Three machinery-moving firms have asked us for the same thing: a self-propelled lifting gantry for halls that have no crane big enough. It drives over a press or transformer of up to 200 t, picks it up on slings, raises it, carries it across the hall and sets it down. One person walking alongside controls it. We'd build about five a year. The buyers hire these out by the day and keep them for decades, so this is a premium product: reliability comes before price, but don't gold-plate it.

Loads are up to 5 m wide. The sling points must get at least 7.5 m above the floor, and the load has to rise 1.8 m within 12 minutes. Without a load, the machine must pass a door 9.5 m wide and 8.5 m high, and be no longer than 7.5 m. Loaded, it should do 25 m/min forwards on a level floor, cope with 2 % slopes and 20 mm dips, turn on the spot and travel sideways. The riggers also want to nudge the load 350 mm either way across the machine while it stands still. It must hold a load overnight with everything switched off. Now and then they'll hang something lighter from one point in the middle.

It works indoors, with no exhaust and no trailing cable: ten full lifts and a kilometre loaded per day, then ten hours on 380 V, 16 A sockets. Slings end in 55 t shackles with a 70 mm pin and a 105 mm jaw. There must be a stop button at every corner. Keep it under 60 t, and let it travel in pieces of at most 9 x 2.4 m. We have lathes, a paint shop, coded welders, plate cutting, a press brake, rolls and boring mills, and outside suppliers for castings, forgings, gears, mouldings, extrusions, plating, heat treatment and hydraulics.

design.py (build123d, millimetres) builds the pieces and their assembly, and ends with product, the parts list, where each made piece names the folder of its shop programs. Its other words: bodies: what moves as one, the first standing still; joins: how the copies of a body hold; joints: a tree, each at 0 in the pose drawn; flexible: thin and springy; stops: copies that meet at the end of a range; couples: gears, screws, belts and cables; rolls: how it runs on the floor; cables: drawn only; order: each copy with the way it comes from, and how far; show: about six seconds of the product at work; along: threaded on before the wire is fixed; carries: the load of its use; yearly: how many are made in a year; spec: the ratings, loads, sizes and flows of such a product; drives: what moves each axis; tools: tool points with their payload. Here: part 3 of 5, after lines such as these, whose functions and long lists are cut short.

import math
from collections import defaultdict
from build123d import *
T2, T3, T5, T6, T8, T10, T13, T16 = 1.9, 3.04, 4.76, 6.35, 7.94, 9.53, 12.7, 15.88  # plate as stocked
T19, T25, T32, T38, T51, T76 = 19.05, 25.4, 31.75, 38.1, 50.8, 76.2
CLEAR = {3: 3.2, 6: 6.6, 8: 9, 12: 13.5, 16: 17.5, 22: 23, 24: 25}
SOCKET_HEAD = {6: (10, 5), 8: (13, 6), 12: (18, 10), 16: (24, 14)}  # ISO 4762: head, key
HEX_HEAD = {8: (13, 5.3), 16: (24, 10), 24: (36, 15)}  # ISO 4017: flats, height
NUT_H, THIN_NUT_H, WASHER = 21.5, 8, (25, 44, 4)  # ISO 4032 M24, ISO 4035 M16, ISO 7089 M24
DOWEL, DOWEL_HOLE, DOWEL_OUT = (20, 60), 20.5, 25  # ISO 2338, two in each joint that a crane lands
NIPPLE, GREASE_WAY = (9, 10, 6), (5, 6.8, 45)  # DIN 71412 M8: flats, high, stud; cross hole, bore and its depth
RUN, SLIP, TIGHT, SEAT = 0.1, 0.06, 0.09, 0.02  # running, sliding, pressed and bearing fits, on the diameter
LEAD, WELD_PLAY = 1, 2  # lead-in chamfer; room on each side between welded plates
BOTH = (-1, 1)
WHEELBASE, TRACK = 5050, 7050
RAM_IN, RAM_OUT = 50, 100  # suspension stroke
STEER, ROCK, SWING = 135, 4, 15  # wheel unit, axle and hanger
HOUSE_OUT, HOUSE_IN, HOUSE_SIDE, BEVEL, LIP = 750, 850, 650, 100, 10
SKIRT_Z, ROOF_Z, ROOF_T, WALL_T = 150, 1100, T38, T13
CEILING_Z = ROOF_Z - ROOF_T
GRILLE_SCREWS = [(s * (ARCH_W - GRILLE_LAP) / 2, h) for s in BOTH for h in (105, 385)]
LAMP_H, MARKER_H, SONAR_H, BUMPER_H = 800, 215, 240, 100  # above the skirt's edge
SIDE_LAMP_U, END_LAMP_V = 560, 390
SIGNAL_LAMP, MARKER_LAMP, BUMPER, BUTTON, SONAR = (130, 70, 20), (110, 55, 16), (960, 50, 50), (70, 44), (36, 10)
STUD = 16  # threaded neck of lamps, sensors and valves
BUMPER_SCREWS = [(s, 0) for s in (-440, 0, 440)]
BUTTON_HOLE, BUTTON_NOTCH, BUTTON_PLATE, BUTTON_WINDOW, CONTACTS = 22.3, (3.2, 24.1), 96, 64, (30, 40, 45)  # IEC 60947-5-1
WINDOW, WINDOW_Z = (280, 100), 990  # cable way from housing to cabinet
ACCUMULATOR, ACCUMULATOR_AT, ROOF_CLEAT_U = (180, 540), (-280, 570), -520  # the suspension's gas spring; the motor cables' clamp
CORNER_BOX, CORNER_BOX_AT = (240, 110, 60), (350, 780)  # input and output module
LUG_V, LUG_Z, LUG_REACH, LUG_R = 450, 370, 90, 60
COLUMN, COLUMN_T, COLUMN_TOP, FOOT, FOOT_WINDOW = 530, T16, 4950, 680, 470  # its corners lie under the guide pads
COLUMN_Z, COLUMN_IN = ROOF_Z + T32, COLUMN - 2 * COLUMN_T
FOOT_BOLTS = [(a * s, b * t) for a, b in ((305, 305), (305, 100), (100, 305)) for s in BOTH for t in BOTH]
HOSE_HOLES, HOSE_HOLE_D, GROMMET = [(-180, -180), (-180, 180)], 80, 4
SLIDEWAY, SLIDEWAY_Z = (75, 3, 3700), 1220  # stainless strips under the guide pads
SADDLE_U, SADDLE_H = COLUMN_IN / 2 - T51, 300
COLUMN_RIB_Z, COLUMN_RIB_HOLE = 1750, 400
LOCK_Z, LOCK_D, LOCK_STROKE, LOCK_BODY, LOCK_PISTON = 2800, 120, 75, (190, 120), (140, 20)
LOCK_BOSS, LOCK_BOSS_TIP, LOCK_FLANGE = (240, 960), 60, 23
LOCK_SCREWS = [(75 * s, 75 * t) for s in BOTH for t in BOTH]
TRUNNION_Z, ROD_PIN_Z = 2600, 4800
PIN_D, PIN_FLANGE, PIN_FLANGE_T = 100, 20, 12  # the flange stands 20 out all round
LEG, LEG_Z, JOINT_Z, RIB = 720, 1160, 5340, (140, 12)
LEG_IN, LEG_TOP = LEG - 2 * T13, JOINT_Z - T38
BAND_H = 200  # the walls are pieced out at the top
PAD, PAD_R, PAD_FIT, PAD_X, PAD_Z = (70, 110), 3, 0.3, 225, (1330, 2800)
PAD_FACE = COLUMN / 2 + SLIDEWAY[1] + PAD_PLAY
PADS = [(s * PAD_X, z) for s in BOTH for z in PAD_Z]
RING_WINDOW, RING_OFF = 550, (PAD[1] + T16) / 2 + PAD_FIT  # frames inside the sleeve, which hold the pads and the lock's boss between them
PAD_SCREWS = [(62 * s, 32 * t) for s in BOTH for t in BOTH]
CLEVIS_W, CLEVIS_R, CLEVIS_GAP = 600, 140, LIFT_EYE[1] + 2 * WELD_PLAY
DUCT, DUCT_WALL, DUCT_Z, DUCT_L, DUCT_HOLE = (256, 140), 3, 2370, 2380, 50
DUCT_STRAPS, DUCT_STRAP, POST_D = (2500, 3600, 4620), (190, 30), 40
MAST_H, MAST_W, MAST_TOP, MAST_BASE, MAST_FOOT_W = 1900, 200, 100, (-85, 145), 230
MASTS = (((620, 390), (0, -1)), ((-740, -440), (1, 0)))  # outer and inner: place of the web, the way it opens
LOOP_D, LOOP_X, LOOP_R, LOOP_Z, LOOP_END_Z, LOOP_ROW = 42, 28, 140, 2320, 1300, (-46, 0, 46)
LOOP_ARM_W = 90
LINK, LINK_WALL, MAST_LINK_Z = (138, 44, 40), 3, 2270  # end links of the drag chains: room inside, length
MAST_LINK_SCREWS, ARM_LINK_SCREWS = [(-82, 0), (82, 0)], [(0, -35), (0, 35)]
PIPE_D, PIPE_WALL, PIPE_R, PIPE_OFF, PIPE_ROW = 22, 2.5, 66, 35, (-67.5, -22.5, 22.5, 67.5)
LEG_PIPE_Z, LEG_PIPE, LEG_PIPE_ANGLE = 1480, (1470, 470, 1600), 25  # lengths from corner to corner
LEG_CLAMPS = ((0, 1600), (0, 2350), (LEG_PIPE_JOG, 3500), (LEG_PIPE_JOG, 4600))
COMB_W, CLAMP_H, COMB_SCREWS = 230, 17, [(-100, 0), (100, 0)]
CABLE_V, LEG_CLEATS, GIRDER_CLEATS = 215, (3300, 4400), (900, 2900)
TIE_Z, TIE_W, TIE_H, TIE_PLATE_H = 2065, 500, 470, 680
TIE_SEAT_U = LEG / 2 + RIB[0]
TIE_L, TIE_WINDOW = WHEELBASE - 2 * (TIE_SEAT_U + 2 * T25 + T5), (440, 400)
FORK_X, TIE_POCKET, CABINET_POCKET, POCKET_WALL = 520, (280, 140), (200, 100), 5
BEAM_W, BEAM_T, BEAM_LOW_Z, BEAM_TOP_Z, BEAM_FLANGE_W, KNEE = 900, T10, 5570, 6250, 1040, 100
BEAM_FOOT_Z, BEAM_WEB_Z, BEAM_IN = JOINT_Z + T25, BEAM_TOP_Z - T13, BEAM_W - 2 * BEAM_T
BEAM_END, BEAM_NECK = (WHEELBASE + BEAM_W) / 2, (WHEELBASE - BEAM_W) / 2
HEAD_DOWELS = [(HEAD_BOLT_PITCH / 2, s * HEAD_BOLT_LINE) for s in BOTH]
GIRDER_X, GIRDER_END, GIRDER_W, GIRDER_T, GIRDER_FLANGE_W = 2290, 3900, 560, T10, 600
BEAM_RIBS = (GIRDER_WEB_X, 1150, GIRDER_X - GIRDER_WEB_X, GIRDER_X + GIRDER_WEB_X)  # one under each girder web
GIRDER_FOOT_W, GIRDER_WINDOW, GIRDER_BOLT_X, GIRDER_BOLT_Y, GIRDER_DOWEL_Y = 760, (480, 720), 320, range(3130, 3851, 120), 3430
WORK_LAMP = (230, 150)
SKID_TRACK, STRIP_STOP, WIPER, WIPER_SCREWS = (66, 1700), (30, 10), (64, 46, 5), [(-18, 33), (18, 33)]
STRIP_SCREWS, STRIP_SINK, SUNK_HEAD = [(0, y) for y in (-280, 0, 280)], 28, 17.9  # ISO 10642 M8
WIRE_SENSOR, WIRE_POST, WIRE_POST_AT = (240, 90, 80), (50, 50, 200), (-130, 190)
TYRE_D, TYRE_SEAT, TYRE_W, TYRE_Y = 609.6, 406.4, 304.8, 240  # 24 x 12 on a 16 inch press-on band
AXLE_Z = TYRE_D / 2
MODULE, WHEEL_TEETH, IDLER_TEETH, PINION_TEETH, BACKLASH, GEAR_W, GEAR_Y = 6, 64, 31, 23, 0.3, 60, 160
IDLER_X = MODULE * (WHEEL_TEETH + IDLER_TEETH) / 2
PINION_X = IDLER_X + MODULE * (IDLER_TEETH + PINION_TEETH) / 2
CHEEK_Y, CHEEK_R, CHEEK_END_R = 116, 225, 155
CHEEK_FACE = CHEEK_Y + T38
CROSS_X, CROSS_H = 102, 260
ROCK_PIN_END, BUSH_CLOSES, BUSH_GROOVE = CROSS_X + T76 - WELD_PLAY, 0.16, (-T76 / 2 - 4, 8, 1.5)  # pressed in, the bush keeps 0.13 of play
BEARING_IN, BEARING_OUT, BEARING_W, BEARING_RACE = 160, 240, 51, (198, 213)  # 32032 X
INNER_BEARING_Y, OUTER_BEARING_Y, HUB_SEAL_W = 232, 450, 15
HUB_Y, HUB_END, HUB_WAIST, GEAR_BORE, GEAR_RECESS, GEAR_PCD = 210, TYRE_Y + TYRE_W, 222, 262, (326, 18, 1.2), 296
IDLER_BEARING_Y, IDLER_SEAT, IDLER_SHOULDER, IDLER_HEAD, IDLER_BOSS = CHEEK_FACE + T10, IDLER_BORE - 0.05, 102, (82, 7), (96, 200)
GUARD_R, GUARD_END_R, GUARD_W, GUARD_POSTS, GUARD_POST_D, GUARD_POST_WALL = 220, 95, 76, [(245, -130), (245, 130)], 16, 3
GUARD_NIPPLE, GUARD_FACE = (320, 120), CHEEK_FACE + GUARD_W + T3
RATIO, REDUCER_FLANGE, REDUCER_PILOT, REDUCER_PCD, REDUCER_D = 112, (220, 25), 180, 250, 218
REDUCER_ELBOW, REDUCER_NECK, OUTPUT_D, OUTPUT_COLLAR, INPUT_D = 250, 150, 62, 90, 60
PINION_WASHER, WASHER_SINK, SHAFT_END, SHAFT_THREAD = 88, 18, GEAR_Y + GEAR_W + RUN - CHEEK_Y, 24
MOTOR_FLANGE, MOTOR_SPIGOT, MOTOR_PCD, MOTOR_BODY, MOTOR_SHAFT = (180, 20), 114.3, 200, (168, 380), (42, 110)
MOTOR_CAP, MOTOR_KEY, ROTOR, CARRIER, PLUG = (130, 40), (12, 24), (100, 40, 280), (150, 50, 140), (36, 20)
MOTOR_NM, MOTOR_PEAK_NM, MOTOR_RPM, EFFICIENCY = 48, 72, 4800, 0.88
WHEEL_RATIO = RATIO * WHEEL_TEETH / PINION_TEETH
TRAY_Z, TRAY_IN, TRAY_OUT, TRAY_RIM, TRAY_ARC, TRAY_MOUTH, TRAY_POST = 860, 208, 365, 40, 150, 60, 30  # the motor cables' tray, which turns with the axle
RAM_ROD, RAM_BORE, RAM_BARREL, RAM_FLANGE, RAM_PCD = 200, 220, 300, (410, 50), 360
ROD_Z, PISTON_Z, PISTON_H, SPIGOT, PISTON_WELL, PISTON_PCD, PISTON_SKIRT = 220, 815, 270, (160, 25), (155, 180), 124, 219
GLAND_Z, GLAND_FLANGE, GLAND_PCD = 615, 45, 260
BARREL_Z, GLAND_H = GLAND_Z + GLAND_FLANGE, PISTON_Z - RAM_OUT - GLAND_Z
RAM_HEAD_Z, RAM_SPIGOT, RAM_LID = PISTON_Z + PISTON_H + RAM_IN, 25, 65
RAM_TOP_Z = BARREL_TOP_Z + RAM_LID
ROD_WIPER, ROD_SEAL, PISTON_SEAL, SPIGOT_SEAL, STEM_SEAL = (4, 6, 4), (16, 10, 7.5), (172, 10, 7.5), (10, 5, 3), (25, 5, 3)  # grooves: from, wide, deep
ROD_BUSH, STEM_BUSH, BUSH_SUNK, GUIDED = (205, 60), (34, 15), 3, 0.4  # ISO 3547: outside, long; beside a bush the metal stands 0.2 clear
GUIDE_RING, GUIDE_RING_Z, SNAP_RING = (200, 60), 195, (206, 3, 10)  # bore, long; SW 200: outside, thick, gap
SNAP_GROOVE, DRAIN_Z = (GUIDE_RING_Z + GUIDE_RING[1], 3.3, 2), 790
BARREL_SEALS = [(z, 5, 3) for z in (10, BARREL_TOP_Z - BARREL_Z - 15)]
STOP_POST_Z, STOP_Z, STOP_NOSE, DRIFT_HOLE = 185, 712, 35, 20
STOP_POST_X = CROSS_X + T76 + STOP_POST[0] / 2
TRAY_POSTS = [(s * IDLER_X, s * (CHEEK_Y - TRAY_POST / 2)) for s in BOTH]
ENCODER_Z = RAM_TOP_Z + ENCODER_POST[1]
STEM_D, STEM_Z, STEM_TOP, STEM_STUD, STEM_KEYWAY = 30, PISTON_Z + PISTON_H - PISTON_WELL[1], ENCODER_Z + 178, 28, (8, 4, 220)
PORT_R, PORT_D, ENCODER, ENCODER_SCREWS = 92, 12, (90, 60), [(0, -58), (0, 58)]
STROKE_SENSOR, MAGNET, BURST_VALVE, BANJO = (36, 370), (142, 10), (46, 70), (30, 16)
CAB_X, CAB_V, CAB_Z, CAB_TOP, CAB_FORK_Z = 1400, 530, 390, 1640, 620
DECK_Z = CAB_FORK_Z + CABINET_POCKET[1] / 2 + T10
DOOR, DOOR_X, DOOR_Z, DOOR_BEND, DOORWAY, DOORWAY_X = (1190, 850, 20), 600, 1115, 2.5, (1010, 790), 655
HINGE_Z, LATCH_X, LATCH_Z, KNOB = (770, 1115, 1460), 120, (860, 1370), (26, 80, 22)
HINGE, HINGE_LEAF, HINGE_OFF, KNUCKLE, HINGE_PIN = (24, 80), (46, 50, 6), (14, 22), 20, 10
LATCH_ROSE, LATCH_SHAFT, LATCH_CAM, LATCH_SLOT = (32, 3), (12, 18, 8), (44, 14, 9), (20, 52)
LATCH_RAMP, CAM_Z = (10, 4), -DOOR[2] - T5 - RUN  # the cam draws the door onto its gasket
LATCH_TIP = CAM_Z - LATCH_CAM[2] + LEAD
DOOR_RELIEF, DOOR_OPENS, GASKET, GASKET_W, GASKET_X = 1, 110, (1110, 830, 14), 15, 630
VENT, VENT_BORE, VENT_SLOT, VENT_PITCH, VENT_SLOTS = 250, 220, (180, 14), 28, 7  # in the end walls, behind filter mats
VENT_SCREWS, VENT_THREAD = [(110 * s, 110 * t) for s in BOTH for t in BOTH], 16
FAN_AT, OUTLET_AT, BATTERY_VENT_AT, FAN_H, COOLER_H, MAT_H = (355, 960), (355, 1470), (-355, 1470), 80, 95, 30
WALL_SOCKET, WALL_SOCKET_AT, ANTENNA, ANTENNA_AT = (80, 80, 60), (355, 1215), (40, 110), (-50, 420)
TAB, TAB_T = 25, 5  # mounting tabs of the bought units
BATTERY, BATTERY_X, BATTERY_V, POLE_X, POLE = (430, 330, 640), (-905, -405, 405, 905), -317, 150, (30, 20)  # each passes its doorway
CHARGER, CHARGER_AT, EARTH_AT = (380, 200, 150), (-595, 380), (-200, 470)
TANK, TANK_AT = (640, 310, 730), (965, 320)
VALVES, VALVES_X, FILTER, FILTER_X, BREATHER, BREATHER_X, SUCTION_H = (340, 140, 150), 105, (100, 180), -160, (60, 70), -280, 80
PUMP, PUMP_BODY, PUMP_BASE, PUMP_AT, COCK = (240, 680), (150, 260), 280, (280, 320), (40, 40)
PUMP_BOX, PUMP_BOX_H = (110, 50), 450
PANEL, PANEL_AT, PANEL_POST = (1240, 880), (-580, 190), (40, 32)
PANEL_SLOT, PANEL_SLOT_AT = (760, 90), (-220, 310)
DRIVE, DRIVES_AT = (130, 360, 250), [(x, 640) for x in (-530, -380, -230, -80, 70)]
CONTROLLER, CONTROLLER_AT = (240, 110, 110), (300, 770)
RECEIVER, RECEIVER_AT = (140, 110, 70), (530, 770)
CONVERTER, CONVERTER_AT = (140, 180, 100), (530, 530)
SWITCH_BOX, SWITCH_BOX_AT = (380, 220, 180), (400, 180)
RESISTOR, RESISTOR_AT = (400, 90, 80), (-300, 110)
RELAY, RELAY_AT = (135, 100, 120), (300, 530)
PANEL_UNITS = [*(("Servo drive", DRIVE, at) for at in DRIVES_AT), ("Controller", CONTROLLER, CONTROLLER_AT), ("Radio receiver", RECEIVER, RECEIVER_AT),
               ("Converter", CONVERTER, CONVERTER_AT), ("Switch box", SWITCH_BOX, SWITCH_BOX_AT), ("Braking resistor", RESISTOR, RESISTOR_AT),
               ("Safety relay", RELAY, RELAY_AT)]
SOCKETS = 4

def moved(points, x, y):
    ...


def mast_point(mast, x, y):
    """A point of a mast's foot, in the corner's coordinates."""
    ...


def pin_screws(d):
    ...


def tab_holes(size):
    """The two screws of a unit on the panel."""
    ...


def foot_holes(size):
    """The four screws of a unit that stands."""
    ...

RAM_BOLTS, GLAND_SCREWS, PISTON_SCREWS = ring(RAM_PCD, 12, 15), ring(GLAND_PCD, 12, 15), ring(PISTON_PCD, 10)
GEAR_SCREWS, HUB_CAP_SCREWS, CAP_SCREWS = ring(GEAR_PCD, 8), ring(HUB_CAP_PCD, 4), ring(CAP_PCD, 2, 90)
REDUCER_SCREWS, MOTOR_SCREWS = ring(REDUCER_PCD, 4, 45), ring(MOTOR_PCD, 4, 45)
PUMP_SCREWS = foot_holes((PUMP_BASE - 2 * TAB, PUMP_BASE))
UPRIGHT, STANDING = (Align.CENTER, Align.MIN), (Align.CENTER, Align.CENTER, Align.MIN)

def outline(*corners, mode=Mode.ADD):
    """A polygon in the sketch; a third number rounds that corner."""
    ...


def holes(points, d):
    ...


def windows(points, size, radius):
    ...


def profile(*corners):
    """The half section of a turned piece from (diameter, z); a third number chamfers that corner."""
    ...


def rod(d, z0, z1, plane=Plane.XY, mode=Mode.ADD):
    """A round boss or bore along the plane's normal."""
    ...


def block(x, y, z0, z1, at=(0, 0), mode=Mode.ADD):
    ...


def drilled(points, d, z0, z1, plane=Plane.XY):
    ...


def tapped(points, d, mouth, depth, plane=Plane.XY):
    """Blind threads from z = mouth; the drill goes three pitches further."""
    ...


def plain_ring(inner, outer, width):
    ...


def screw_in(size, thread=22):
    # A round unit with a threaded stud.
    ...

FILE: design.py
def make_accumulator():
    d, long = ACCUMULATOR
    axis = Plane((0, 0, d / 2), z_dir=(0, 1, 0))
    with BuildPart() as part:
        rod(d, -long / 2, long / 2, axis)
        rod(PLUG[0], 0, long / 2 + PLUG[1], axis)
        for s in BOTH:  # its two brackets
            block(d + 2 * TAB, 2 * TAB, 0, TAB_T, (0, s * (long / 2 - TAB)))
            block(d - 2 * TAB, 2 * TAB, 0, d / 2, (0, s * (long / 2 - TAB)))
        drilled(foot_holes(ACCUMULATOR), CLEAR[8], 0, TAB_T)
    return part.part


def make_chain_mast_link():
    wide, deep, long = LINK
    with BuildPart() as part:
        block(wide + 2 * LINK_WALL, long, 0, deep + LINK_WALL)
        block(2 * (MAST_LINK_SCREWS[1][0] + 8), long, 0, TAB_T)
        block(wide, long, 0, deep, mode=Mode.SUBTRACT)
        drilled(MAST_LINK_SCREWS, CLEAR[8], 0, TAB_T)
    return part.part


def make_chain_arm_link():
    wide, deep, long = LINK
    with BuildPart() as part:
        block(wide + 2 * LINK_WALL, deep + 2 * LINK_WALL, 0, long)
        block(wide + 2 * LINK_WALL, LOOP_ARM_W, 0, TAB_T)
        block(wide, deep, 0, long, mode=Mode.SUBTRACT)
        drilled(ARM_LINK_SCREWS, CLEAR[8], 0, TAB_T)
    return part.part


def make_track_wiper():
    with BuildPart() as part:
        with BuildSketch():
            Rectangle(*WIPER[:2], align=UPRIGHT)
            holes(WIPER_SCREWS, CLEAR[6])
        extrude(amount=WIPER[2] / 2, both=True)
    return part.part


def vent_unit(high):
    with BuildPart() as part:
        block(VENT, VENT, 0, high)
        rod(VENT_BORE, 0, high, mode=Mode.SUBTRACT)
        tapped(VENT_SCREWS, 8, 0, VENT_THREAD)
    return part.part


def make_filter_fan():
    return vent_unit(FAN_H)


def make_outlet_filter():
    return vent_unit(MAT_H)


def make_oil_cooler():
    return vent_unit(COOLER_H)


def make_burst_valve():
    return screw_in(BURST_VALVE)


def make_banjo():
    return screw_in(BANJO)


def make_range_sensor():
    return screw_in(SONAR)


def make_return_filter():
    return screw_in(FILTER)


def make_breather():
    return screw_in(BREATHER)


def make_tank_cock():
    return screw_in(COCK)


def oval_lamp(size):
    with BuildPart() as part:
        with BuildSketch():
            SlotOverall(*size[:2])
        extrude(amount=size[2])
        chamfer(edges().group_by(Axis.Z)[-1], size[2] / 2)
        rod(22, -STUD, 0)
    return part.part


def make_signal_lamp():
    return oval_lamp(SIGNAL_LAMP)


def make_marker_lamp():
    return oval_lamp(MARKER_LAMP)


def make_stop_button():
    d, high = BUTTON
    with BuildPart() as part:
        revolve(profile((0, -STUD), (22, -STUD), (22, 0), (d / 2, 0), (d / 2, high / 2), (d, high / 2), (d, high, high / 4), (0, high)), Axis.Z)
        block(BUTTON_NOTCH[0] - GUIDED, BUTTON_NOTCH[0] - GUIDED, LEAD - T3, 0, (0, BUTTON_HOLE / 2))  # key
    return part.part


def make_contact_block():
    with BuildPart() as part:
        Box(*CONTACTS, align=STANDING)
        rod(22, 0, STUD, mode=Mode.SUBTRACT)
    return part.part


def make_work_lamp():
    d, high = WORK_LAMP
    with BuildPart() as part:
        revolve(profile((0, -STUD), (22, -STUD), (22, 0), (d / 4, 0), (d / 4, high / 2), (0.8 * d, 0.7 * high), (d, high), (0, high)), Axis.Z)
    return part.part


def make_trolley_sensor():
    with BuildPart() as part:
        Box(*WIRE_SENSOR, align=STANDING)
        chamfer(edges().filter_by(Axis.X), LIP)
        rod(16, -STUD, 0)
    return part.part


def make_bumper():
    with BuildPart() as part:
        Box(*BUMPER, align=STANDING)
        fillet(edges().filter_by(Axis.X).group_by(Axis.Z)[-1], 12)
        drilled(BUMPER_SCREWS, CLEAR[8], 0, TAB_T)
        drilled(BUMPER_SCREWS, 22, TAB_T, BUMPER[2])
    return part.part


def standing_unit(size):
    Box(*size, align=STANDING)
    block(size[0] + 2 * TAB, size[1], 0, TAB_T)
    drilled(foot_holes(size), CLEAR[8], 0, TAB_T)


def make_battery():
    with BuildPart() as part:
        standing_unit(BATTERY)
        with Locations(*[(s * POLE_X, 0, BATTERY[2]) for s in BOTH]):
            Cylinder(POLE[0] / 2, POLE[1], align=STANDING)
    return part.part


def make_charger():
    with BuildPart() as part:
        standing_unit(CHARGER)
        rod(PLUG[0], CHARGER[2], CHARGER[2] + PLUG[1])  # gland of its mains lead
    return part.part


def make_valve_bank():
    with BuildPart() as part:
        standing_unit(VALVES)
        with Locations((0, VALVES[1] / 4, VALVES[2])), GridLocations(VALVES[0] / 8, 0, 8, 1):
            Cylinder(PLUG[0] / 2, 2 * PLUG[1], align=STANDING)  # solenoids
    return part.part


def make_pump_unit():
    with BuildPart() as part:
        block(PUMP_BASE, PUMP_BASE, 0, TAB_T)
        rod(PUMP_BODY[0], 0, PUMP_BODY[1])
        rod(PUMP[0], PUMP_BODY[1], PUMP[1])
        chamfer(edges().sort_by(Axis.Z)[-1], 20)
        block(PUMP_BOX[0], 2 * PUMP_BOX[1], PUMP_BOX_H - PUMP_BOX[1], PUMP_BOX_H + PUMP_BOX[1], (0, -PUMP[0] / 2))  # terminal box
        drilled(PUMP_SCREWS, CLEAR[8], 0, TAB_T)
    return part.part


def panel_unit(size):
    with BuildPart() as part:
        Box(*size, align=STANDING)
        block(size[0], size[1] + 2 * TAB, 0, TAB_T)
        block(size[0] - 2 * LIP, size[1] + 2 * SOCKETS, size[2] / 4, size[2] - LIP)  # rows of keyed sockets, above and below
        drilled(tab_holes(size), CLEAR[6], 0, TAB_T)
    return part.part


def make_servo_drive():
    return panel_unit(DRIVE)


def make_controller():
    return panel_unit(CONTROLLER)


def make_radio_receiver():
    return panel_unit(RECEIVER)


def make_converter():
    return panel_unit(CONVERTER)


def make_switch_box():
    return panel_unit(SWITCH_BOX)


def make_braking_resistor():
    return panel_unit(RESISTOR)


def make_corner_module():
    return panel_unit(CORNER_BOX)


def make_safety_relay():
    return panel_unit(RELAY)


def make_wall_socket():
    return panel_unit(WALL_SOCKET)


def make_hinge_base():
    axis = Plane((0, 0, HINGE_OFF[1]), z_dir=(0, 1, 0))
    with BuildPart() as part:
        block(*HINGE, 0, HINGE_OFF[1] - KNUCKLE / 4)
        rod(KNUCKLE, -HINGE[1] / 2, HINGE[1] / 2, axis)
        block(2 * KNUCKLE, HINGE_LEAF[1] + 2 * RUN, HINGE_LEAF[2], 2 * KNUCKLE, mode=Mode.SUBTRACT)
        rod(HINGE_PIN - RUN, -HINGE[1] / 2, HINGE[1] / 2, axis)
    return part.part


def make_hinge_leaf():
    axis, (reach, wide, thick) = Plane((0, 0, HINGE_OFF[1]), z_dir=(0, 1, 0)), HINGE_LEAF
    with BuildPart() as part:
        block(reach, wide, DOOR[2], DOOR[2] + thick, (reach / 2, 0))
        rod(KNUCKLE, -wide / 2, wide / 2, axis)
        rod(HINGE_PIN, -wide, wide, axis, Mode.SUBTRACT)
    return part.part


def make_latch_body():
    with BuildPart() as part:
        rod(LATCH_ROSE[0], 0, LATCH_ROSE[1])
        rod(22, -STUD, 0)
        rod(LATCH_SHAFT[0], -STUD, LATCH_ROSE[1], mode=Mode.SUBTRACT)
    return part.part


def make_latch_handle():
    (shank, collar, square), top = LATCH_SHAFT, LATCH_ROSE[1] + RUN
    with BuildPart() as part:
        with BuildSketch(Plane.XY.offset(top)):
            SlotOverall(KNOB[1], KNOB[0], rotation=90)
        extrude(amount=KNOB[2])
        rod(shank - RUN, CAM_Z, top)
        rod(collar, -STUD - 2, -STUD - RUN)
        block(square - SLIP, square - SLIP, LATCH_TIP, CAM_Z)
        tapped([(0, 0)], 6, LATCH_TIP, STUD)
    return part.part


def make_latch_cam():
    (long, wide, thick), (shank, _, square) = LATCH_CAM, LATCH_SHAFT
    with BuildPart() as part:
        block(long, wide, -thick, 0)
        block(square, square, -thick, 0, mode=Mode.SUBTRACT)
        for s in BOTH:
            with BuildSketch(Plane((s * shank / 2, -s * wide / 2, 0), (0, s, 0), (s, 0, 0))):
                outline((0, 0), (0, -LATCH_RAMP[1]), (LATCH_RAMP[0], 0))
            extrude(amount=long, mode=Mode.SUBTRACT)
    return part.part


def make_door_gasket():
    # Drawn at its free height: the shut door squeezes it by 16 %.
    with BuildPart() as part:
        with BuildSketch():
            RectangleRounded(*GASKET[:2], 2 * GASKET_W)
            windows([(0, 0)], [side - 2 * GASKET_W for side in GASKET[:2]], GASKET_W)
        extrude(amount=GASKET[2])
    return part.part


# ======== Standard parts

def hex_bolt(d, length):
    with BuildPart() as part:
        with BuildSketch():
            RegularPolygon(HEX_HEAD[d][0] / 2, 6, major_radius=False)
        extrude(amount=HEX_HEAD[d][1])
        rod(d, -length, 0)
    return part.part


def socket_screw(d, length):
    with BuildPart() as part:
        rod(SOCKET_HEAD[d][0], 0, d)
        rod(d, -length, 0)
        with BuildSketch(Plane.XY.offset(d)):
            RegularPolygon(SOCKET_HEAD[d][1] / 2, 6, major_radius=False)
        extrude(amount=-0.55 * d, mode=Mode.SUBTRACT)
    return part.part


def make_sunk_screw():
    with BuildPart() as part:
        revolve(profile((0, -25), (8, -25), (8, (8 - SUNK_HEAD) / 2), (SUNK_HEAD, 0), (0, 0)), Axis.Z)
        with BuildSketch():
            RegularPolygon(2.5, 6, major_radius=False)
        extrude(amount=-3.5, mode=Mode.SUBTRACT)
    return part.part


def hex_nut(d, high):
    with BuildPart() as part:
        with BuildSketch():
            RegularPolygon(HEX_HEAD[d][0] / 2, 6, major_radius=False)
            holes([(0, 0)], d)
        extrude(amount=high)
    return part.part


def make_washer():
    return plain_ring(*WASHER)


def make_dowel():
    with BuildPart() as part:
        rod(DOWEL[0], 0, DOWEL[1])
        chamfer(edges().filter_by(GeomType.CIRCLE), 2 * LEAD)
    return part.part


def make_grease_nipple():
    flats, high, stud_length = NIPPLE
    with BuildPart() as part:
        with BuildSketch():
            RegularPolygon(flats / 2, 6, major_radius=False)
        extrude(amount=high / 3)
        rod(GREASE_WAY[1], 0, high)
        rod(8, -stud_length, 0)
    return part.part


# ======== Putting it together

X, Y, Z = Vector(1, 0, 0), Vector(0, 1, 0), Vector(0, 0, 1)
PLACES, BODIES = defaultdict(list), defaultdict(list, {"near carriage": []})
JOINS, JOINTS, STOPS, COUPLES, DRIVES, WHEELS, EYES, CABLES = [], [], [], [], [], [], [], []
SIDE, END, HAND = {-1: "near", 1: "far"}, {-1: "front", 1: "rear"}, {-1: "left", 1: "right"}


class Bench:
    """A sub-assembly with coordinates of its own, which may be mirrored. It notes each copy's place, body, joins and step."""

    def __init__(self, name, body, origin=(0, 0, 0), sx=1, sy=1):
        self.name, self.body, self.origin, self.sx, self.sy, self.steps = name, body, Vector(origin), sx, sy, []

    def way(self, d):
        return Vector(d.X * self.sx, d.Y * self.sy, d.Z)

    def point(self, p):
        return self.origin + self.way(Vector(p))

    def aside(self, name, body=None, origin=(0, 0, 0)):
        return Bench(f"{self.name} {name}", body or self.body, self.point(origin), self.sx, self.sy)

    def turned(self, sx=1, sy=1, body=None):
        """The same bench, seen mirrored or working on another body."""
        other = Bench(self.name, body or self.body, self.origin, self.sx * sx, self.sy * sy)
        other.steps = self.steps
        return other

    def place(self, piece, plane, body=None):
        PLACES[piece].append(plane.location)
        name = f"{piece}-{len(PLACES[piece])}"
        BODIES[body or self.body].append(name)
        return name

    def axial(self, piece, at, z, x=None, body=None):
        across = x or (X if abs(z.Z) > 0.5 else Z.cross(z))
        return self.place(piece, Plane(self.point(at), self.way(across), self.way(z)), body)

    def step(self, names, come, travel, **joins):
        moves = {"path": [self.way(m) for m in come]} if isinstance(come, list) else {"from": self.way(come), "travel": travel}
        self.steps.append({"put": names, **(moves if self.steps else {})})
        for kind, others in joins.items():
            JOINS.extend([name, other, kind] for name in names for other in others)
        return names

    def plate(self, piece, at, x, y, come=Z, travel=1000, **joins):
        """A flat piece with its sketch's axes along x and y."""
        plane = Plane(self.point(at), self.way(x), self.way(x).cross(self.way(y)))
        return self.step([self.place(piece, plane)], come, travel, **joins)

    def fit(self, piece, points, z, x=None, come=None, travel=120, **joins):
        """Copies of a piece with its axis along z, the way that it comes from unless another is given."""
        return self.step([self.axial(piece, p, z, x) for p in points], come or z, travel, **joins)

    def mount(self, other, come, travel):
        self.steps.append({"group": other.name, "steps": other.steps})
        self.steps.append({"put": ["@" + other.name], "from": self.way(come), "travel": travel})

    def joint(self, name, kind, on, moves, at, axis, **more):
        JOINTS.append({"name": name, "type": kind, "on": on, "moves": moves, "at": self.point(at), "axis": self.way(axis), **more})


def spots(at, x, y, points):
    """A flat pattern laid out in space."""
    return [Vector(at) + x * a + y * b for a, b in points]


def level(z, points):
    return spots((0, 0, z), X, Y, points)


def stop(joint, at, a, b):
    STOPS.append({"joint": joint, "at": at, "between": [a, b]})


def drive(joint, by, rated, peak, speed):
    # A cylinder's brake is its holding valve, the lock's its spring
    DRIVES.append({"joint": joint, "by": by, "rated": round(rated), "peak": round(peak), "speed": round(speed, 1), "brake": True})


def push(bore, rod_d=0):
    """A cylinder's force at the pump's rated 25 MPa and at the relief valve's 28 MPa."""
    return [math.pi / 4 * (bore ** 2 - rod_d ** 2) * mpa for mpa in (25, 28)]

def pin(b, piece, d, at, out, travel, **joins):
    b.fit(piece, [at], out, Y, travel=travel, **joins)
    b.fit("Screw M8x25", spots(Vector(at) + out * PIN_FLANGE_T, Y, Z, pin_screws(d)), out, travel=40)


def build_ram(unit, moving):
    piston = unit.aside("piston", moving)
    (ram,) = piston.fit("Ram rod", [(0, 0, ROD_Z)], Z)
    piston.fit("Spigot seal", [(0, 0, PISTON_Z + SPIGOT_SEAL[0])], Z)
    (crown,) = piston.fit("Ram piston", [(0, 0, PISTON_Z)], Z)
    piston.fit("Screw M16x90", level(STEM_Z, PISTON_SCREWS), Z, travel=300)
    piston.fit("Piston seal", [(0, 0, PISTON_Z + PISTON_SEAL[0])], Z)
    piston.fit("Guide ring", [(0, 0, PISTON_Z + GUIDE_RING_Z)], Z, press=[crown])
    piston.fit("Snap ring", [(0, 0, PISTON_Z + SNAP_GROOVE[0])], Z)
    piston.fit("Encoder stem", [(0, 0, STEM_Z)], Z, travel=250)
    gland = unit.aside("gland")
    (mouth,) = gland.fit("Ram gland", [(0, 0, GLAND_Z)], Z)
    gland.fit("Rod bush", [(0, 0, GLAND_Z + GLAND_H - ROD_BUSH[1] - BUSH_SUNK)], Z, press=[mouth])
    gland.fit("Rod seal", [(0, 0, GLAND_Z + ROD_SEAL[0])], Z, come=-Z)
    gland.fit("Rod wiper", [(0, 0, GLAND_Z + ROD_WIPER[0])], Z, come=-Z)
    lid = unit.aside("ram head")
    head = lid.fit("Ram head", [(0, 0, RAM_HEAD_Z)], Z)
    lid.fit("Stem seal", [(0, 0, RAM_HEAD_Z + STEM_SEAL[0])], Z, come=-Z)
    lid.fit("Stem bush", [(0, 0, RAM_HEAD_Z + BUSH_SUNK)], Z, come=-Z, press=head)
    b = unit.aside("ram")
    (barrel,) = b.fit("Ram barrel", [(0, 0, BARREL_Z)], Z)
    (buffer,) = b.plate("Steering stop", (0, 0, STOP_Z), X, Y, -X, 200, weld=[barrel])
    b.fit("Barrel seal", [(0, 0, BARREL_Z + BARREL_SEALS[0][0])], Z, come=-Z)
    b.mount(piston, Z, 1000)
    b.mount(gland, -Z, 550)
    b.fit("Screw M16x70", level(GLAND_Z, GLAND_SCREWS), -Z)
    b.fit("Barrel seal", [(0, 0, BARREL_Z + BARREL_SEALS[1][0])], Z, travel=400)
    b.mount(lid, Z, 400)
    b.fit("Screw M16x90", level(RAM_TOP_Z, GLAND_SCREWS), Z)
    b.fit("Encoder post", level(RAM_TOP_Z, ENCODER_SCREWS), Z)
    b.fit("Burst valve", [(-PORT_R, 0, RAM_TOP_Z)], Z)
    b.fit("Banjo", [(-RAM_BARREL / 2, 0, DRAIN_Z)], -X)
    b.fit("Stroke sensor", [(PORT_R, 0, RAM_TOP_Z)], Z)
    b.fit("Steering encoder", [(0, 0, ENCODER_Z)], Z, travel=300)
    b.fit("Screw M6x12", level(ENCODER_Z + TAB_T, ENCODER_SCREWS), Z)
    b.turned(body=moving).fit("Stroke magnet", [(0, 0, STEM_TOP)], Z)
    b.turned(body=moving).fit("Screw M8x20", [(0, 0, STEM_TOP + MAGNET[1])], Z)
    name = f"{unit.name} ram"  # its slide is the suspension, its turn the steering
    b.joint(name, "turn-slide", unit.body, moving, (0, 0, BARREL_Z), Z, range={"slide": [-RAM_OUT, RAM_IN], "turn": [-STEER, STEER]})
    stop(name + ".slide", RAM_IN, crown, head[0])
    stop(name + ".slide", -RAM_OUT, crown, mouth)
    drive(name + ".slide", [barrel, crown], *push(RAM_BORE, STEM_D), 3)
    return b, ram, buffer


def build_wheel_drive(b, hand, cheek):
    """Motor, reducer, pinion, idler and wheel of one side of an axle; the other side is the same, turned half round."""
    name = f"{b.name} {HAND[hand]}"
    wheel, idler, pinion, rotor = (f"{name} {part}" for part in ("wheel", "idler", "pinion", "rotor"))

    def on(x, y):
        return x, y, AXLE_Z

    g = b.aside(HAND[hand] + " idler", idler)
    idler_gear = g.fit("Idler gear", [on(IDLER_X, GEAR_Y)], Y, X)
    seat, back = on(IDLER_X, IDLER_BEARING_Y), CHEEK_Y - T38
    race, _ = g.step([g.axial("Idler outer ring", seat, Y), g.axial("Idler inner ring", seat, Y, body=b.body)], Y, 120)
    JOINS.append([race, *idler_gear, "press"])
    g.turned(body=b.body).fit("Idler pin", [on(IDLER_X, CHEEK_FACE)], Y, travel=200, press=cheek)
    g.turned(body=b.body).fit("Idler spacer", [on(IDLER_X, CHEEK_FACE)], Y, come=-Y)
    b.mount(g, Y, 500)
    b.plate("Idler keeper", on(IDLER_X, back - T6 / 2), X, Z, X, 400)
    b.fit("Screw M12x25", [on(IDLER_X, back - T6)], -Y, come=[-Y * 40, X * 400])
    b.fit("Grease nipple", spots(on(0, CHEEK_Y), X, Z, [GUARD_NIPPLE]), -Y, travel=700)
    top = (PINION_X, CHEEK_Y - REDUCER_ELBOW, AXLE_Z + REDUCER_NECK)
    _, output, inlet = b.step([b.axial("Reducer case", on(PINION_X, CHEEK_Y), Y, Z), b.axial("Reducer output", on(PINION_X, CHEEK_Y), Y, X, pinion),
                               b.axial("Reducer input", top, Z, Y, rotor)], -Y, 650)
    b.fit("Screw M16x60", spots(on(PINION_X, CHEEK_FACE), X, Z, REDUCER_SCREWS), Y)
    shaft = b.turned(body=pinion)
    pinion_gear = shaft.fit("Pinion", [on(PINION_X, GEAR_Y)], Y, X)
    shaft.fit("Pinion washer", [on(PINION_X, CHEEK_Y + SHAFT_END + T6 / 2)], Y)
    shaft.fit("Sunk screw", [on(PINION_X, CHEEK_Y + SHAFT_END + T6 - (WASHER_SINK - SUNK_HEAD) / 2)], Y)
    motor = b.step([b.axial("Wheel motor", top, Z, Y), b.axial("Motor rotor", top, Z, Y, rotor)], Z, 950)
    JOINS.append([motor[1], inlet, "press"])  # a key, and the clamping hub inside the reducer
    b.fit("Screw M12x45", spots(Vector(top) + Z * MOTOR_FLANGE[1], X, Y, MOTOR_SCREWS), Z)

    g = b.aside(HAND[hand] + " guard")
    lid = g.plate("Guard plate", on(0, CHEEK_FACE + GUARD_W + T3 / 2), X, Z)
    g.fit("Guard post", spots(on(0, CHEEK_FACE), X, Z, GUARD_POSTS), Y, come=-Y, weld=lid)
    g.fit("Guard band", [on(0, CHEEK_FACE)], Y, X, come=-Y, weld=lid)
    b.mount(g, Y, 450)
    b.fit("Bolt M8x90", spots(on(0, CHEEK_FACE + GUARD_W + T3), X, Z, GUARD_POSTS), Y)

    g = b.aside(HAND[hand] + " wheel", wheel)
    hub = g.fit("Wheel hub", [on(0, 0)], Y, X)
    (tyre,) = g.fit("Tyre", [on(0, TYRE_Y)], Y, travel=350, press=hub)
    g.fit("Guard seal", [on(0, GUARD_FACE - LEAD)], Y, come=-Y, press=hub)
    inner = on(0, INNER_BEARING_Y + BEARING_W)
    cups = [g.step([g.axial("Bearing cup", inner, -Y), g.axial("Bearing cone", inner, -Y, body=b.body)], -Y, 120)[0]]
    g.fit("Hub seal", [on(0, HUB_Y + 2)], Y, come=-Y, press=hub)
    wheel_gear = g.fit("Wheel gear", [on(0, GEAR_Y)], Y, X, come=-Y)
    g.fit("Screw M16x70", spots(on(0, GEAR_Y + GEAR_RECESS[1]), X, Z, GEAR_SCREWS), -Y)
    b.mount(g, Y, 450)
    w = b.turned(body=wheel)
    outer = on(0, OUTER_BEARING_Y)
    cups.append(w.step([w.axial("Bearing cup", outer, Y), b.axial("Bearing cone", outer, Y)], Y, 120)[0])
    JOINS.extend([cup, *hub, "press"] for cup in cups)
    b.fit("Locknut", [on(0, OUTER_BEARING_Y + BEARING_W)], Y)
    w.plate("Hub cap", on(0, HUB_END + T6 / 2), X, Z, Y, 50)  # on flange sealant; hub and gear guard are packed with grease
    w.fit("Screw M8x20", spots(on(0, HUB_END + T6), X, Z, HUB_CAP_SCREWS), Y)

    b.joint(wheel, "hinge", b.body, wheel, on(0, TYRE_Y + TYRE_W / 2), Y * b.sy)
    b.joint(idler, "hinge", b.body, idler, on(IDLER_X, GEAR_Y + GEAR_W / 2), Y * b.sy)
    b.joint(pinion, "hinge", b.body, pinion, on(PINION_X, CHEEK_Y), Y * b.sy)
    b.joint(rotor, "hinge", b.body, rotor, top, Z)
    COUPLES.extend([{"follows": idler, "drive": wheel, "ratio": -WHEEL_TEETH / IDLER_TEETH, "between": idler_gear + wheel_gear},
                    {"follows": pinion, "drive": idler, "ratio": -IDLER_TEETH / PINION_TEETH, "between": pinion_gear + idler_gear},
                    {"follows": rotor, "drive": pinion, "ratio": RATIO, "between": [inlet, output], "unit": True}])
    drive(wheel, motor, MOTOR_NM * WHEEL_RATIO * EFFICIENCY, MOTOR_PEAK_NM * WHEEL_RATIO * EFFICIENCY, 6 * MOTOR_RPM / WHEEL_RATIO)
    WHEELS.append([wheel, tyre])


def build_wheel_unit(corner):
    """It has no steering motor: its two wheels turn it, with 34 kN m, by running at different speeds, and their brakes hold it."""
    unit = Bench(corner.name, corner.body, corner.origin, corner.sx, corner.sx)
    ram_body, axle = f"{unit.name} ram", f"{unit.name} axle"
    ram, ram_rod, buffer = build_ram(unit, ram_body)
    halves = [unit.turned(s, s, axle) for s in BOTH]
    flanks, cheeks = [h.aside(HAND[s] + " cheek") for h, s in zip(halves, BOTH)], []
    for flank in flanks:
        cheeks += flank.plate("Axle cheek", (0, CHEEK_Y + T38 / 2, AXLE_Z), X, Z)
        flank.fit("Stub axle", [(0, 0, AXLE_Z)], Y, weld=cheeks[-1:])
        boss = flank.plate("Idler boss", (IDLER_X, CHEEK_Y - T38 / 2, AXLE_Z), X, Z, -Y, 100, weld=cheeks[-1:])
        flank.fit("Tray post", [(*TRAY_POSTS[1], AXLE_Z + IDLER_BOSS[1] / 2)], Z, come=-Y, weld=cheeks[-1:] + boss)
    halves[0].mount(flanks[0], Y, 100)
    cross = [h.plate("Axle cross plate", (CROSS_X + T76 / 2, 0, AXLE_Z), Y, Z, Z, 400, weld=cheeks)[0] for h in halves]
    halves[1].mount(flanks[1], Y, 100)
    (post,) = halves[1].fit("Stop post", [(STOP_POST_X, 0, STOP_POST_Z)], Z, weld=cross[1:])
    for h, plate in zip(halves, cross):
        h.fit("Rocking bush", [(CROSS_X, 0, AXLE_Z)], -X, come=[-X * 80, Z * 300], press=[plate])
    unit.mount(ram, Z, 700)
    unit.turned(body=ram_body).fit("Rocking pin", [(0, 0, AXLE_Z)], X, -Z, -X, 800)
    unit.turned(body=ram_body).fit("Bolt M16x50", [(0, 0, ROD_Z)], -Z)
    for s in BOTH:
        unit.turned(body=ram_body).fit("Grease nipple", [(s * ROCK_PIN_END, 0, AXLE_Z)], X * s, travel=450)
    unit.joint(f"{unit.name} rock", "hinge", ram_body, axle, (0, 0, AXLE_Z), X, range=[-ROCK, ROCK], holds_by="load", after={ram_body + ".slide": RAM_IN})
    for s, cheek in zip(BOTH, cheeks):
        stop(ram_body + ".turn", s * STEER, post, buffer)
        stop(f"{unit.name} rock", s * ROCK, cheek, ram_rod)
    for h, s, cheek in zip(halves, BOTH, cheeks):
        build_wheel_drive(h, s, [cheek])
    tray = unit.aside("tray", axle, (0, 0, TRAY_Z + T6))
    floor = tray.fit("Tray floor", [(0, 0, -T6 / 2)], Z)
    tray.fit("Tray drum", [(0, 0, 0)], Z, weld=floor)
    for s in BOTH:
        tray.fit("Tray rim", [(0, 0, 0)], Z, X.rotate(Axis.Z, TRAY_MOUTH) * s, weld=floor)
    unit.mount(tray, Z, 800)
    unit.turned(body=axle).fit("Sunk screw", level(TRAY_Z + T6 - (WASHER_SINK - SUNK_HEAD) / 2, TRAY_POSTS), Z)
    unit.name += " wheel unit"
    return unit


BUTTON_WAY = (X + Y).normalized()
BUTTON_AT = Vector(HOUSE_OUT - (BEVEL + WALL_T) / 2, HOUSE_SIDE - (BEVEL + WALL_T) / 2, SKIRT_Z + LAMP_H) + BUTTON_WAY * (WALL_T + T3)


def build_housing(corner):
    b = corner.aside("housing")
    roof = b.plate("Housing roof", (0, 0, ROOF_Z - ROOF_T / 2), X, Y)
    sides = {s: b.plate(piece, (0, s * (HOUSE_SIDE - WALL_T / 2), SKIRT_Z), X, Z, -Z, weld=roof) for s, piece in zip(BOTH, ("Housing inner side", "Housing outer side"))}
    for s, piece, reach in ((1, "Housing front", HOUSE_OUT), (-1, "Housing back", HOUSE_IN)):
        end = b.plate(piece, (s * (reach - WALL_T / 2), 0, SKIRT_Z), Y, Z, -Z, weld=roof)
        for t in BOTH:
            at = Vector(reach - (BEVEL + WALL_T) / 2, HOUSE_SIDE - (BEVEL + WALL_T) / 2, SKIRT_Z) + BUTTON_WAY * (WALL_T / 2)
            bevel = b.turned(s, t).plate("Button corner" if s == t == 1 else "Housing corner", at, Z.cross(BUTTON_WAY), Z, BUTTON_WAY, 200, weld=roof + end + sides[t])
            if s == t == 1:
                b.fit("Button plate", [BUTTON_AT - BUTTON_WAY * (T3 / 2)], BUTTON_WAY, weld=bevel)
    for s in BOTH:
        b.plate("Housing lug", (-HOUSE_IN, s * LUG_V, LUG_Z), -X, Z, -X, 200, weld=end)
        b.turned(1, s).plate("Grille frame", (0, HOUSE_SIDE - WALL_T - T10 / 2, SKIRT_Z), X, Z, -Z, weld=sides[s])
    cleat = Vector(ROOF_CLEAT_U, 0, CEILING_Z)
    b.plate("Pipe saddle", cleat, Y, -Z, -Z, weld=roof)
    b.plate("Pipe clamp", cleat - Z * PIPE_OFF, Y, -Z, -Z)
    b.fit("Screw M8x30", spots(cleat - Z * (PIPE_OFF + CLAMP_H), Y, Z, COMB_SCREWS), -Z)
    for side in (b.turned(1, s) for s in BOTH):
        side.plate("Grille", (0, HOUSE_SIDE - WALL_T + T3 / 2, SKIRT_Z), X, Z, Y, 100)
        side.fit("Screw M8x12", spots((0, HOUSE_SIDE - WALL_T + T3, SKIRT_Z), X, Z, GRILLE_SCREWS), Y)
    b.fit("Window grommet", [(WALL_T / 2 - HOUSE_IN, 0, WINDOW_Z)], -X, press=end)
    for piece, high in (("Signal lamp", LAMP_H), ("Marker lamp", MARKER_H)):
        b.fit(piece, [(HOUSE_OUT, END_LAMP_V, SKIRT_Z + high)], X)
        b.fit(piece, [(SIDE_LAMP_U, HOUSE_SIDE, SKIRT_Z + high)], Y)
    b.fit("Roof grommet", level(ROOF_Z - ROOF_T / 2, HOSE_HOLES), Z, press=roof)
    module = (WALL_T - HOUSE_IN, *CORNER_BOX_AT)
    b.fit("Corner module", [module], X, come=-Z, travel=800)
    b.fit("Screw M6x12", spots(Vector(module) + X * TAB_T, Y, Z, tab_holes(CORNER_BOX)), X)
    b.fit("Range sensor", [(HOUSE_OUT, 0, SKIRT_Z + SONAR_H)], X)
    b.fit("Stop button", [BUTTON_AT], BUTTON_WAY)
    b.fit("Contact block", [BUTTON_AT - BUTTON_WAY * T3], -BUTTON_WAY, come=[-BUTTON_WAY * 120, -Z * 900])
    spring = (WALL_T - HOUSE_IN, *ACCUMULATOR_AT)
    b.fit("Accumulator", [spring], X, Y * (b.sx * b.sy), -Z, 800)
    b.fit("Screw M8x16", spots(Vector(spring) + X * TAB_T, Y, Z, foot_holes(ACCUMULATOR)), X)
    b.fit("Bumper", [(HOUSE_OUT, 0, SKIRT_Z + BUMPER_H)], X)
    b.fit("Screw M8x16", spots((HOUSE_OUT + TAB_T, 0, SKIRT_Z + BUMPER_H), Y, Z, BUMPER_SCREWS), X)
    return b


def build_column(corner):
    b, wall = corner.aside("column"), (COLUMN - COLUMN_T) / 2
    first = b.plate("Column lock side", (0, wall, COLUMN_Z), X, Z)
    b.plate("Lock strip", (0, (COLUMN_IN - T51) / 2, LOCK_Z), X, Z, -Y, 100, weld=first)
    inside = [b.plate("Saddle", (s * (SADDLE_U + T51 / 2), 0, TRUNNION_Z), Y, Z, -Y, weld=first)[0] for s in BOTH]
    inside += b.plate("Column diaphragm", (0, 0, COLUMN_RIB_Z), X, Y, -Y, weld=first)
    second = b.plate("Column side", (0, -wall, COLUMN_Z), X, Z, -Y, 100, weld=inside)
    faces = [b.plate("Column face", (s * wall, 0, COLUMN_Z), Y, Z, X * s, 100, weld=first + second)[0] for s in BOTH]
    b.plate("Column foot", (0, 0, ROOF_Z + T32 / 2), X, Y, -Z, 100, weld=first + second + faces)
    for out, wall_plate in zip((Y, -Y, -X, X), first + second + faces):  # stitch-welded once the corner seams are ground flush, left unpainted and greased
        b.fit("Slideway", spots(out * ((COLUMN + SLIDEWAY[1]) / 2), Z.cross(out), Z, [(s * PAD_X, SLIDEWAY_Z) for s in BOTH]), Z, Z.cross(out), out, weld=[wall_plate])
    cylinder = b.step([b.axial("Lift barrel", (0, 0, TRUNNION_Z), Z), b.axial("Lift rod", (0, 0, ROD_PIN_Z), Z, body="portal")], Z, 2900)
    for s in BOTH:
        pin(b, "Trunnion pin", PIN_D, (s * (SADDLE_U + T51), 0, TRUNNION_Z), X * s, 250)
    return b, cylinder


def pipe_clamps(b, places, across, pipes):
    """Clamp caps over the pipes on a face that looks along x."""
    for at in places:
        b.plate("Pipe clamp", Vector(at) + X * PIPE_OFF, across, X, X, 150, clamp=pipes)
    b.fit("Screw M8x30", [p for at in places for p in spots(Vector(at) + X * (PIPE_OFF + CLAMP_H), across, X, COMB_SCREWS)], X)


def cleats(b, places, across, wall):
    """The same saddles and caps hold the cables, the thinner ones in rubber inserts"""
    for at in places:
        b.plate("Pipe saddle", at, across, X, X, 250, weld=wall)
    pipe_clamps(b, places, across, [])


def access_caps(b, z):
    for s in BOTH:
        b.fit("Access cap" if z == TRUNNION_Z else "Upper access cap", [(s * (LEG + T6) / 2, 0, z)], X * s)
        b.fit("Screw M8x16", spots((s * (LEG / 2 + T6), 0, z), Y, Z, CAP_SCREWS), X * s)


def pipe_rows(corner):
    """Each leg carries the two lines of its side-shift cylinder; the near legs carry the locks' release and drain lines too."""
    return PIPE_ROW if corner.sy < 0 else PIPE_ROW[:2]


def build_sleeve(corner):
    b, wall, band = corner.aside("sleeve", "portal"), (LEG - T13) / 2, LEG_TOP - BAND_H
    head = b.plate("Sleeve head", (0, 0, JOINT_Z - T38 / 2), X, Y)
    for s in BOTH:
        b.plate("Clevis plate", (s * (CLEVIS_GAP + T38) / 2, 0, ROD_PIN_Z), Y, Z, -Z, weld=head)
    bands = {s: b.plate("Sleeve side band", (0, s * wall, band), X, Z, Y * s, 250, weld=head) for s in BOTH}
    sides, faces, ribs, rings = {1: b.plate("Sleeve lock side", (0, wall, LEG_Z), X, Z, Y, 250, weld=bands[1])}, {}, {}, []
    boss = b.plate("Lock boss", (0, (LEG_IN - T76) / 2, LOCK_Z), Z, X, -Y, weld=sides[1])
    for s in BOTH:
        rings += b.plate("Sleeve ring", (0, 0, PAD_Z[0] + s * RING_OFF), X, Y, -Y, weld=sides[1])
        rings += b.plate("Notched ring", (0, 0, PAD_Z[1] + s * RING_OFF), X, Y, -Y, weld=sides[1] + boss)
        rings += b.plate("Sleeve ring", (0, 0, LOCK_Z + s * (LOCK_BOSS[1] + T16) / 2), X, Y, -Y, weld=sides[1] + boss)
    sides[-1] = b.plate("Sleeve side", (0, -wall, LEG_Z), X, Z, -Y, 250, weld=bands[-1] + rings)
    for s in BOTH:
        top = b.plate("Sleeve face band", (s * wall, 0, band), Y, Z, X * s, 250, weld=head)
        faces[s] = b.plate("Sleeve face", (s * wall, 0, LEG_Z), Y, Z, X * s, 250, weld=top + sides[-1] + sides[1] + rings)
    out, edge = (LEG + RIB[0]) / 2, (LEG - RIB[1]) / 2
    for s in BOTH:
        ribs[s] = b.fit("Sleeve rib", [(s * out, t * edge, LEG_Z) for t in BOTH], Z, X, X * s, 250, weld=faces[s] + head)
        b.fit("Sleeve rib", [(s * edge, t * out, LEG_Z) for t in BOTH], Z, Y, X * s, 250, weld=faces[s] + head)
    shelves = b.fit("Tie shelf", [(-out, 0, TIE_Z + s * (TIE_H - RIB[1]) / 2) for s in BOTH], Y, X, -X, 250, weld=faces[-1])
    b.plate("Tie seat", (-TIE_SEAT_U - T25 / 2, 0, TIE_Z), Y, Z, -X, 100, weld=ribs[-1] + shelves)
    b.fit("Duct post", [(0, LEG / 2, z) for z in DUCT_STRAPS], Y, weld=sides[1])
    (_, hose_v), (cable_u, _) = (mast_point(m, LOOP_X + 2 * LOOP_R, 0) for m in MASTS)
    b.plate("Hose loop arm", (LEG / 2, hose_v, LOOP_END_Z), X, Y, X, 250, weld=faces[1])
    b.plate("Cable loop arm", (cable_u, -LEG / 2, LOOP_END_Z), -Y, X, -Y, 250, weld=ribs[-1][:1])
    clamps = [(LEG / 2, v, z) for v, z in LEG_CLAMPS]
    for at in clamps:
        b.plate("Pipe saddle", at, Y, X, X, 250, weld=faces[1])
    cleats(b.turned(-1), [(LEG / 2, CABLE_V, z) for z in LEG_CLEATS], Y, faces[-1])
    for at, along in ((Vector(MASTS[0][0][0], hose_v), X), (Vector(cable_u, MASTS[1][0][1]), Y)):
        at += Z * (LOOP_END_Z - T13 / 2)
        b.fit("Chain arm link", [at], -Z, along, travel=200)
        b.fit("Screw M8x16", spots(at - Z * TAB_T, along, Z.cross(along), ARM_LINK_SCREWS), -Z)
    b.fit("Dowel", level(JOINT_Z + DOWEL_OUT - DOWEL[1], HEAD_DOWELS), Z, press=head)
    access_caps(b, TRUNNION_Z)
    pipe_clamps(b, clamps, Y, [b.plate("Leg pipe", (LEG / 2 + PIPE_OFF, v, LEG_PIPE_Z), Z, Y, X, 400)[0] for v in pipe_rows(corner)])
    return b


def dress_sleeve(b, lift_rod):
    """Rod pin, guide pads, lock and duct go in once the sleeve is over its column."""
    pin(b, "Rod pin", PIN_D, (CLEVIS_GAP / 2 + T38, 0, ROD_PIN_Z), X, 650, press=[lift_rod])
    access_caps(b, ROD_PIN_Z)
    for out in (X, Y, -X, -Y):
        across = Z.cross(out)
        b.fit("Guide pad", spots(out * PAD_FACE, across, Z, PADS), out, travel=250)
        b.fit("Pad shim", spots(out * ((LEG - T3) / 2), across, Z, PADS), out, travel=50)
        b.fit("Pad cover", spots(out * ((LEG + T32) / 2), across, Z, PADS), out, travel=50)
        b.fit("Screw M12x55", spots(out * (LEG / 2 + T32), across, Z, PADS), out, travel=60)
        b.fit("Screw M12x45", spots(out * (LEG / 2 + T32), across, Z, [p for pad in PADS for p in moved(PAD_SCREWS, *pad)]), out, travel=50)
    name, at = f"{b.name} lock", (0, LEG / 2, LOCK_Z)
    lock = b.step([b.axial("Lock cylinder", at, Y, -X * (b.sx * b.sy)), b.axial("Lock bolt", at, Y, body=name)], Y, 280)
    b.fit("Screw M12x35", spots(Vector(at) + Y * LOCK_FLANGE, X, Z, LOCK_SCREWS), Y)
    b.joint(name, "slide", "portal", name, at, -Y, range=[0, LOCK_STROKE])
    drive(name, lock, *push(LOCK_PISTON[0], LOCK_D), 30)
    for end in (0, LOCK_STROKE):
        stop(name, end, *lock)
    duct, front = b.aside("duct"), LEG / 2 + DUCT[1]
    channel = duct.fit("Duct", [(0, front, DUCT_Z)], Z, -X * (b.sx * b.sy))
    for z, way in ((DUCT_Z - T3 / 2, -Z), (DUCT_Z + DUCT_L + T3 / 2, Z)):
        end = duct.plate("Duct end", (0, (LEG + DUCT[1]) / 2, z), X, Y, way, 50, weld=channel)
    duct.fit("Duct grommet", [(DUCT[0] / 3, (LEG + DUCT[1]) / 2, z)], Z, press=end)
    b.mount(duct, Y, 350)
    b.fit("Duct strap", [(0, front + T3 / 2, z) for z in DUCT_STRAPS], Y)
    b.fit("Screw M8x20", [(0, front + T3, z) for z in DUCT_STRAPS], Y)


def build_corner(sx, sy):
    b = Bench(f"{SIDE[sy]} {END[sx]}", f"{SIDE[sy]} carriage", (sx * WHEELBASE / 2, sy * TRACK / 2, 0), sx, sy)
    b.mount(build_wheel_unit(b), Z, 100)
    b.mount(build_housing(b), Z, 1400)
    b.fit("Bolt M24x70", level(ROOF_Z, RAM_BOLTS), Z)
    column, cylinder = build_column(b)
    b.mount(column, Z, 400)
    b.fit("Bolt M24x70", level(COLUMN_Z, FOOT_BOLTS), Z)
    b.mount(build_sleeve(b), Z, 3900)
    dress_sleeve(b.turned(body="portal"), cylinder[1])
    return b, cylinder


def build_mast(corner, mast, name):
    (u, v), (du, dv) = mast
    b, x = corner.aside(name, origin=(u, v, ROOF_Z + T13)), Vector(du, dv)
    y = Z.cross(x)
    foot = b.plate("Mast foot", -Z * (T13 / 2), x, y)
    web = b.plate("Mast web", x * (T6 / 2), y, Z, travel=100, weld=foot)
    for s in BOTH:
        b.plate("Mast cheek", y * (s * (MAST_W - T6) / 2), x, Z, y * s, 100, weld=foot + web)
    link = x * T6 + Z * (MAST_LINK_Z - ROOF_Z - T13)
    b.fit("Chain mast link", [link], x, travel=200)
    b.fit("Screw M8x12", spots(link + x * TAB_T, y, Z, MAST_LINK_SCREWS), x, travel=200)
    return b


def build_tie(side):
    b = side.aside("tie", "portal", (0, 0, TIE_Z))
    webs = b.plate("Tie web", (0, (T8 - TIE_W) / 2, 0), X, Z)
    flanges = [b.plate("Tie flange", (0, 0, s * (TIE_H - T8) / 2), X, Y, Z * s, 100, weld=webs)[0] for s in BOTH]
    webs = webs + b.plate("Tie web", (0, (TIE_W - T8) / 2, 0), X, Z, Y, 100, weld=flanges)
    b.fit("Tie pocket", [(s * FORK_X, 0, 0) for s in BOTH], Y, travel=600, weld=webs)
    for s in BOTH:
        b.plate("Tie end", (s * (TIE_L + T25) / 2, 0, 0), Y, Z, X * s, 100, weld=webs + flanges)
    return b


def beam_ends(half, kind, along, across, t, neck, end, foot, low, web):
    """End plate, neck plate and knee of a box beam, on its first web."""
    down, up = (along - Z).normalized(), (along + Z).normalized()
    plates = [half.plate(f"{kind} end", along * a + Z * foot, across, Z, across, weld=web)[0] for a in (neck + t / 2, end - t / 2)]
    return plates + half.plate(f"{kind} knee", along * (neck - KNEE) + Z * low + up * (t / 2), across, down, across, weld=web)


def build_side_beam(side):
    b = side.aside("beam", "portal")
    halves, first, second, tops, ribs, ends, bars = [b.turned(s) for s in BOTH], [], [], [], [], [], []
    rows = ((0, 1), (GIRDER_X, -1), (GIRDER_X, 1))  # of girder bolts: the girder, and its side
    for h in halves:
        first += h.plate("Beam web", (0, (BEAM_T - BEAM_W) / 2, BEAM_FOOT_Z), X, Z, X, 100, weld=first)
        ribs.append([h.plate("Beam diaphragm", (x, 0, (BEAM_WEB_Z + BEAM_LOW_Z + BEAM_T) / 2), Y, Z, Y, weld=first[-1:])[0] for x in BEAM_RIBS])
        ends.append(beam_ends(h, "Beam", X, Y, BEAM_T, BEAM_NECK, BEAM_END, BEAM_FOOT_Z, BEAM_LOW_Z, first[-1:]))
        under = [ribs[-1][k] for k in (0, 2, 3)]
        bars.append([h.plate("Bolt bar", (x, 0, BEAM_WEB_Z - T38 / 2), X * s, Y, Z, 100, weld=[rib, first[-1]])[0] for (x, s), rib in zip(rows, under)])
        ribs[-1] += bars[-1]
        tops += h.plate("Beam top", (0, 0, BEAM_TOP_Z - T13 / 2), X, Y, Z, 100, weld=tops + first[-1:] + ribs[-1] + ends[-1][:2])
    for h, inner, outer in zip(halves, ribs, ends):
        second += h.plate("Beam web", (0, (BEAM_W - BEAM_T) / 2, BEAM_FOOT_Z), X, Z, Y, 200, weld=second + inner + outer + [tops.pop(0)])
    b.plate("Beam bottom", (0, 0, BEAM_LOW_Z + BEAM_T / 2), X, Y, -Z, 300, weld=first + second)
    for h, outer, *webs in zip(halves, ends, first, second):
        h.plate("Beam foot", (WHEELBASE / 2, 0, JOINT_Z + T25 / 2), X, Y, -Z, 100, weld=webs + outer[:2])
    for h, three in zip(halves, bars):
        for (x, s), bar in zip(rows, three):
            h.fit("Dowel", [(x + s * GIRDER_BOLT_X, GIRDER_DOWEL_Y - TRACK / 2, BEAM_TOP_Z + DOWEL_OUT - DOWEL[1])], Z, press=[bar])
    return b


def build_tank(cabinet):
    b = cabinet.aside("tank", origin=(*TANK_AT, DECK_Z + T5))
    bottom = b.plate("Tank bottom", (0, 0, -T5 / 2), X, Y)
    ends = [b.plate("Tank end", (s * (TANK[0] - T5) / 2, 0, 0), Y, Z, weld=bottom)[0] for s in BOTH]
    sides = [b.plate("Tank side", (0, s * (TANK[1] - T5) / 2, 0), X, Z, Y * s, 100, weld=bottom + ends)[0] for s in BOTH]
    top = TANK[2] + T10
    b.plate("Tank top", (0, 0, top - T10 / 2), X, Y, Z, 100, weld=ends + sides)
    for s in BOTH:
        b.fit("Tank cock", [(s * TANK[0] / 2, 0, SUCTION_H)], X * s)
    for piece, x in (("Return filter", FILTER_X), ("Breather", BREATHER_X), ("Valve bank", VALVES_X)):
        b.fit(piece, [(x, 0, top)], Z, travel=250)
    b.fit("Screw M8x16", level(top + TAB_T, moved(foot_holes(VALVES), VALVES_X, 0)), Z)
    return b


def build_panel(cabinet):
    b = cabinet.aside("panel", origin=(*PANEL_AT, DECK_Z))
    panel = b.plate("Drive panel", (0, -T6 / 2, 0), X, Z)
    b.fit("Panel grommet", [(PANEL_SLOT_AT[0], -T6 / 2, PANEL_SLOT_AT[1])], Y, press=panel)
    for piece, _, (x, z) in PANEL_UNITS:
        b.fit(piece, [(x, 0, z)], Y, travel=300)
    b.fit("Screw M6x12", spots((0, TAB_T, 0), X, Z, [p for _, size, at in PANEL_UNITS for p in moved(tab_holes(size), *at)]), Y)
    return b


def hang_door(b, name, wall):
    leaf, x = b.turned(body=name), DOOR_X + DOOR[0] / 2 + HINGE_OFF[0]
    pan = Bench(name, name, b.origin, b.sx, b.sy)
    (door,) = pan.fit("Door", [(DOOR_X, CAB_V + DOOR[2], DOOR_Z)], -Y, X)
    frame = pan.plate("Door frame", (DOOR_X, CAB_V + DOOR[2] - T2 - T6 / 2, DOOR_Z), X, Z, -Y, 100, weld=[door])
    b.mount(pan, Y, 100)
    for z in HINGE_Z:
        hinge = b.step([b.axial("Hinge base", (x, CAB_V, z), Y, -X), leaf.axial("Hinge leaf", (x, CAB_V, z), Y, -X)], Y, 100)
        JOINS.extend([half, on, "weld"] for half, on in zip(hinge, (wall, door)))
    b.joint(name, "hinge", b.body, name, (x, CAB_V + HINGE_OFF[1], DOOR_Z), -Z * (b.sx * b.sy), range=[0, DOOR_OPENS], holds_by=hinge,
            after={f"{name} {which} latch": 90 for which in ("lower", "upper")})
    stop(name, 0, door, wall)
    return leaf, *frame


def dress_door(b, frame):
    """Gasket and latches go on after painting."""
    gasket = b.axial("Door gasket", (GASKET_X, CAB_V + DOOR[2] - T2 - T6, DOOR_Z), -Y)
    b.steps.append({"put": [gasket], "in_place": "wound"})  # a self-adhesive strip, laid round the open door
    JOINS.append([gasket, frame, "glue"])
    for which, z in zip(("lower", "upper"), LATCH_Z):
        name, at = f"{b.body} {which} latch", (LATCH_X, CAB_V + DOOR[2], z)
        latch = b.step([b.axial("Latch body", at, Y), b.axial("Latch handle", at, Y, body=name)], Y, 100)
        b.turned(body=name).fit("Latch cam", [Vector(at) + Y * CAM_Z], Y, come=[-Y * 80, Z * 1000])
        b.turned(body=name).fit("Screw M6x12", [Vector(at) + Y * (CAM_Z - LATCH_CAM[2])], -Y, come=[-Y * 80, Z * 1000])
        b.joint(name, "hinge", b.body, name, at, Y, range=[0, 90], holds_by=latch)
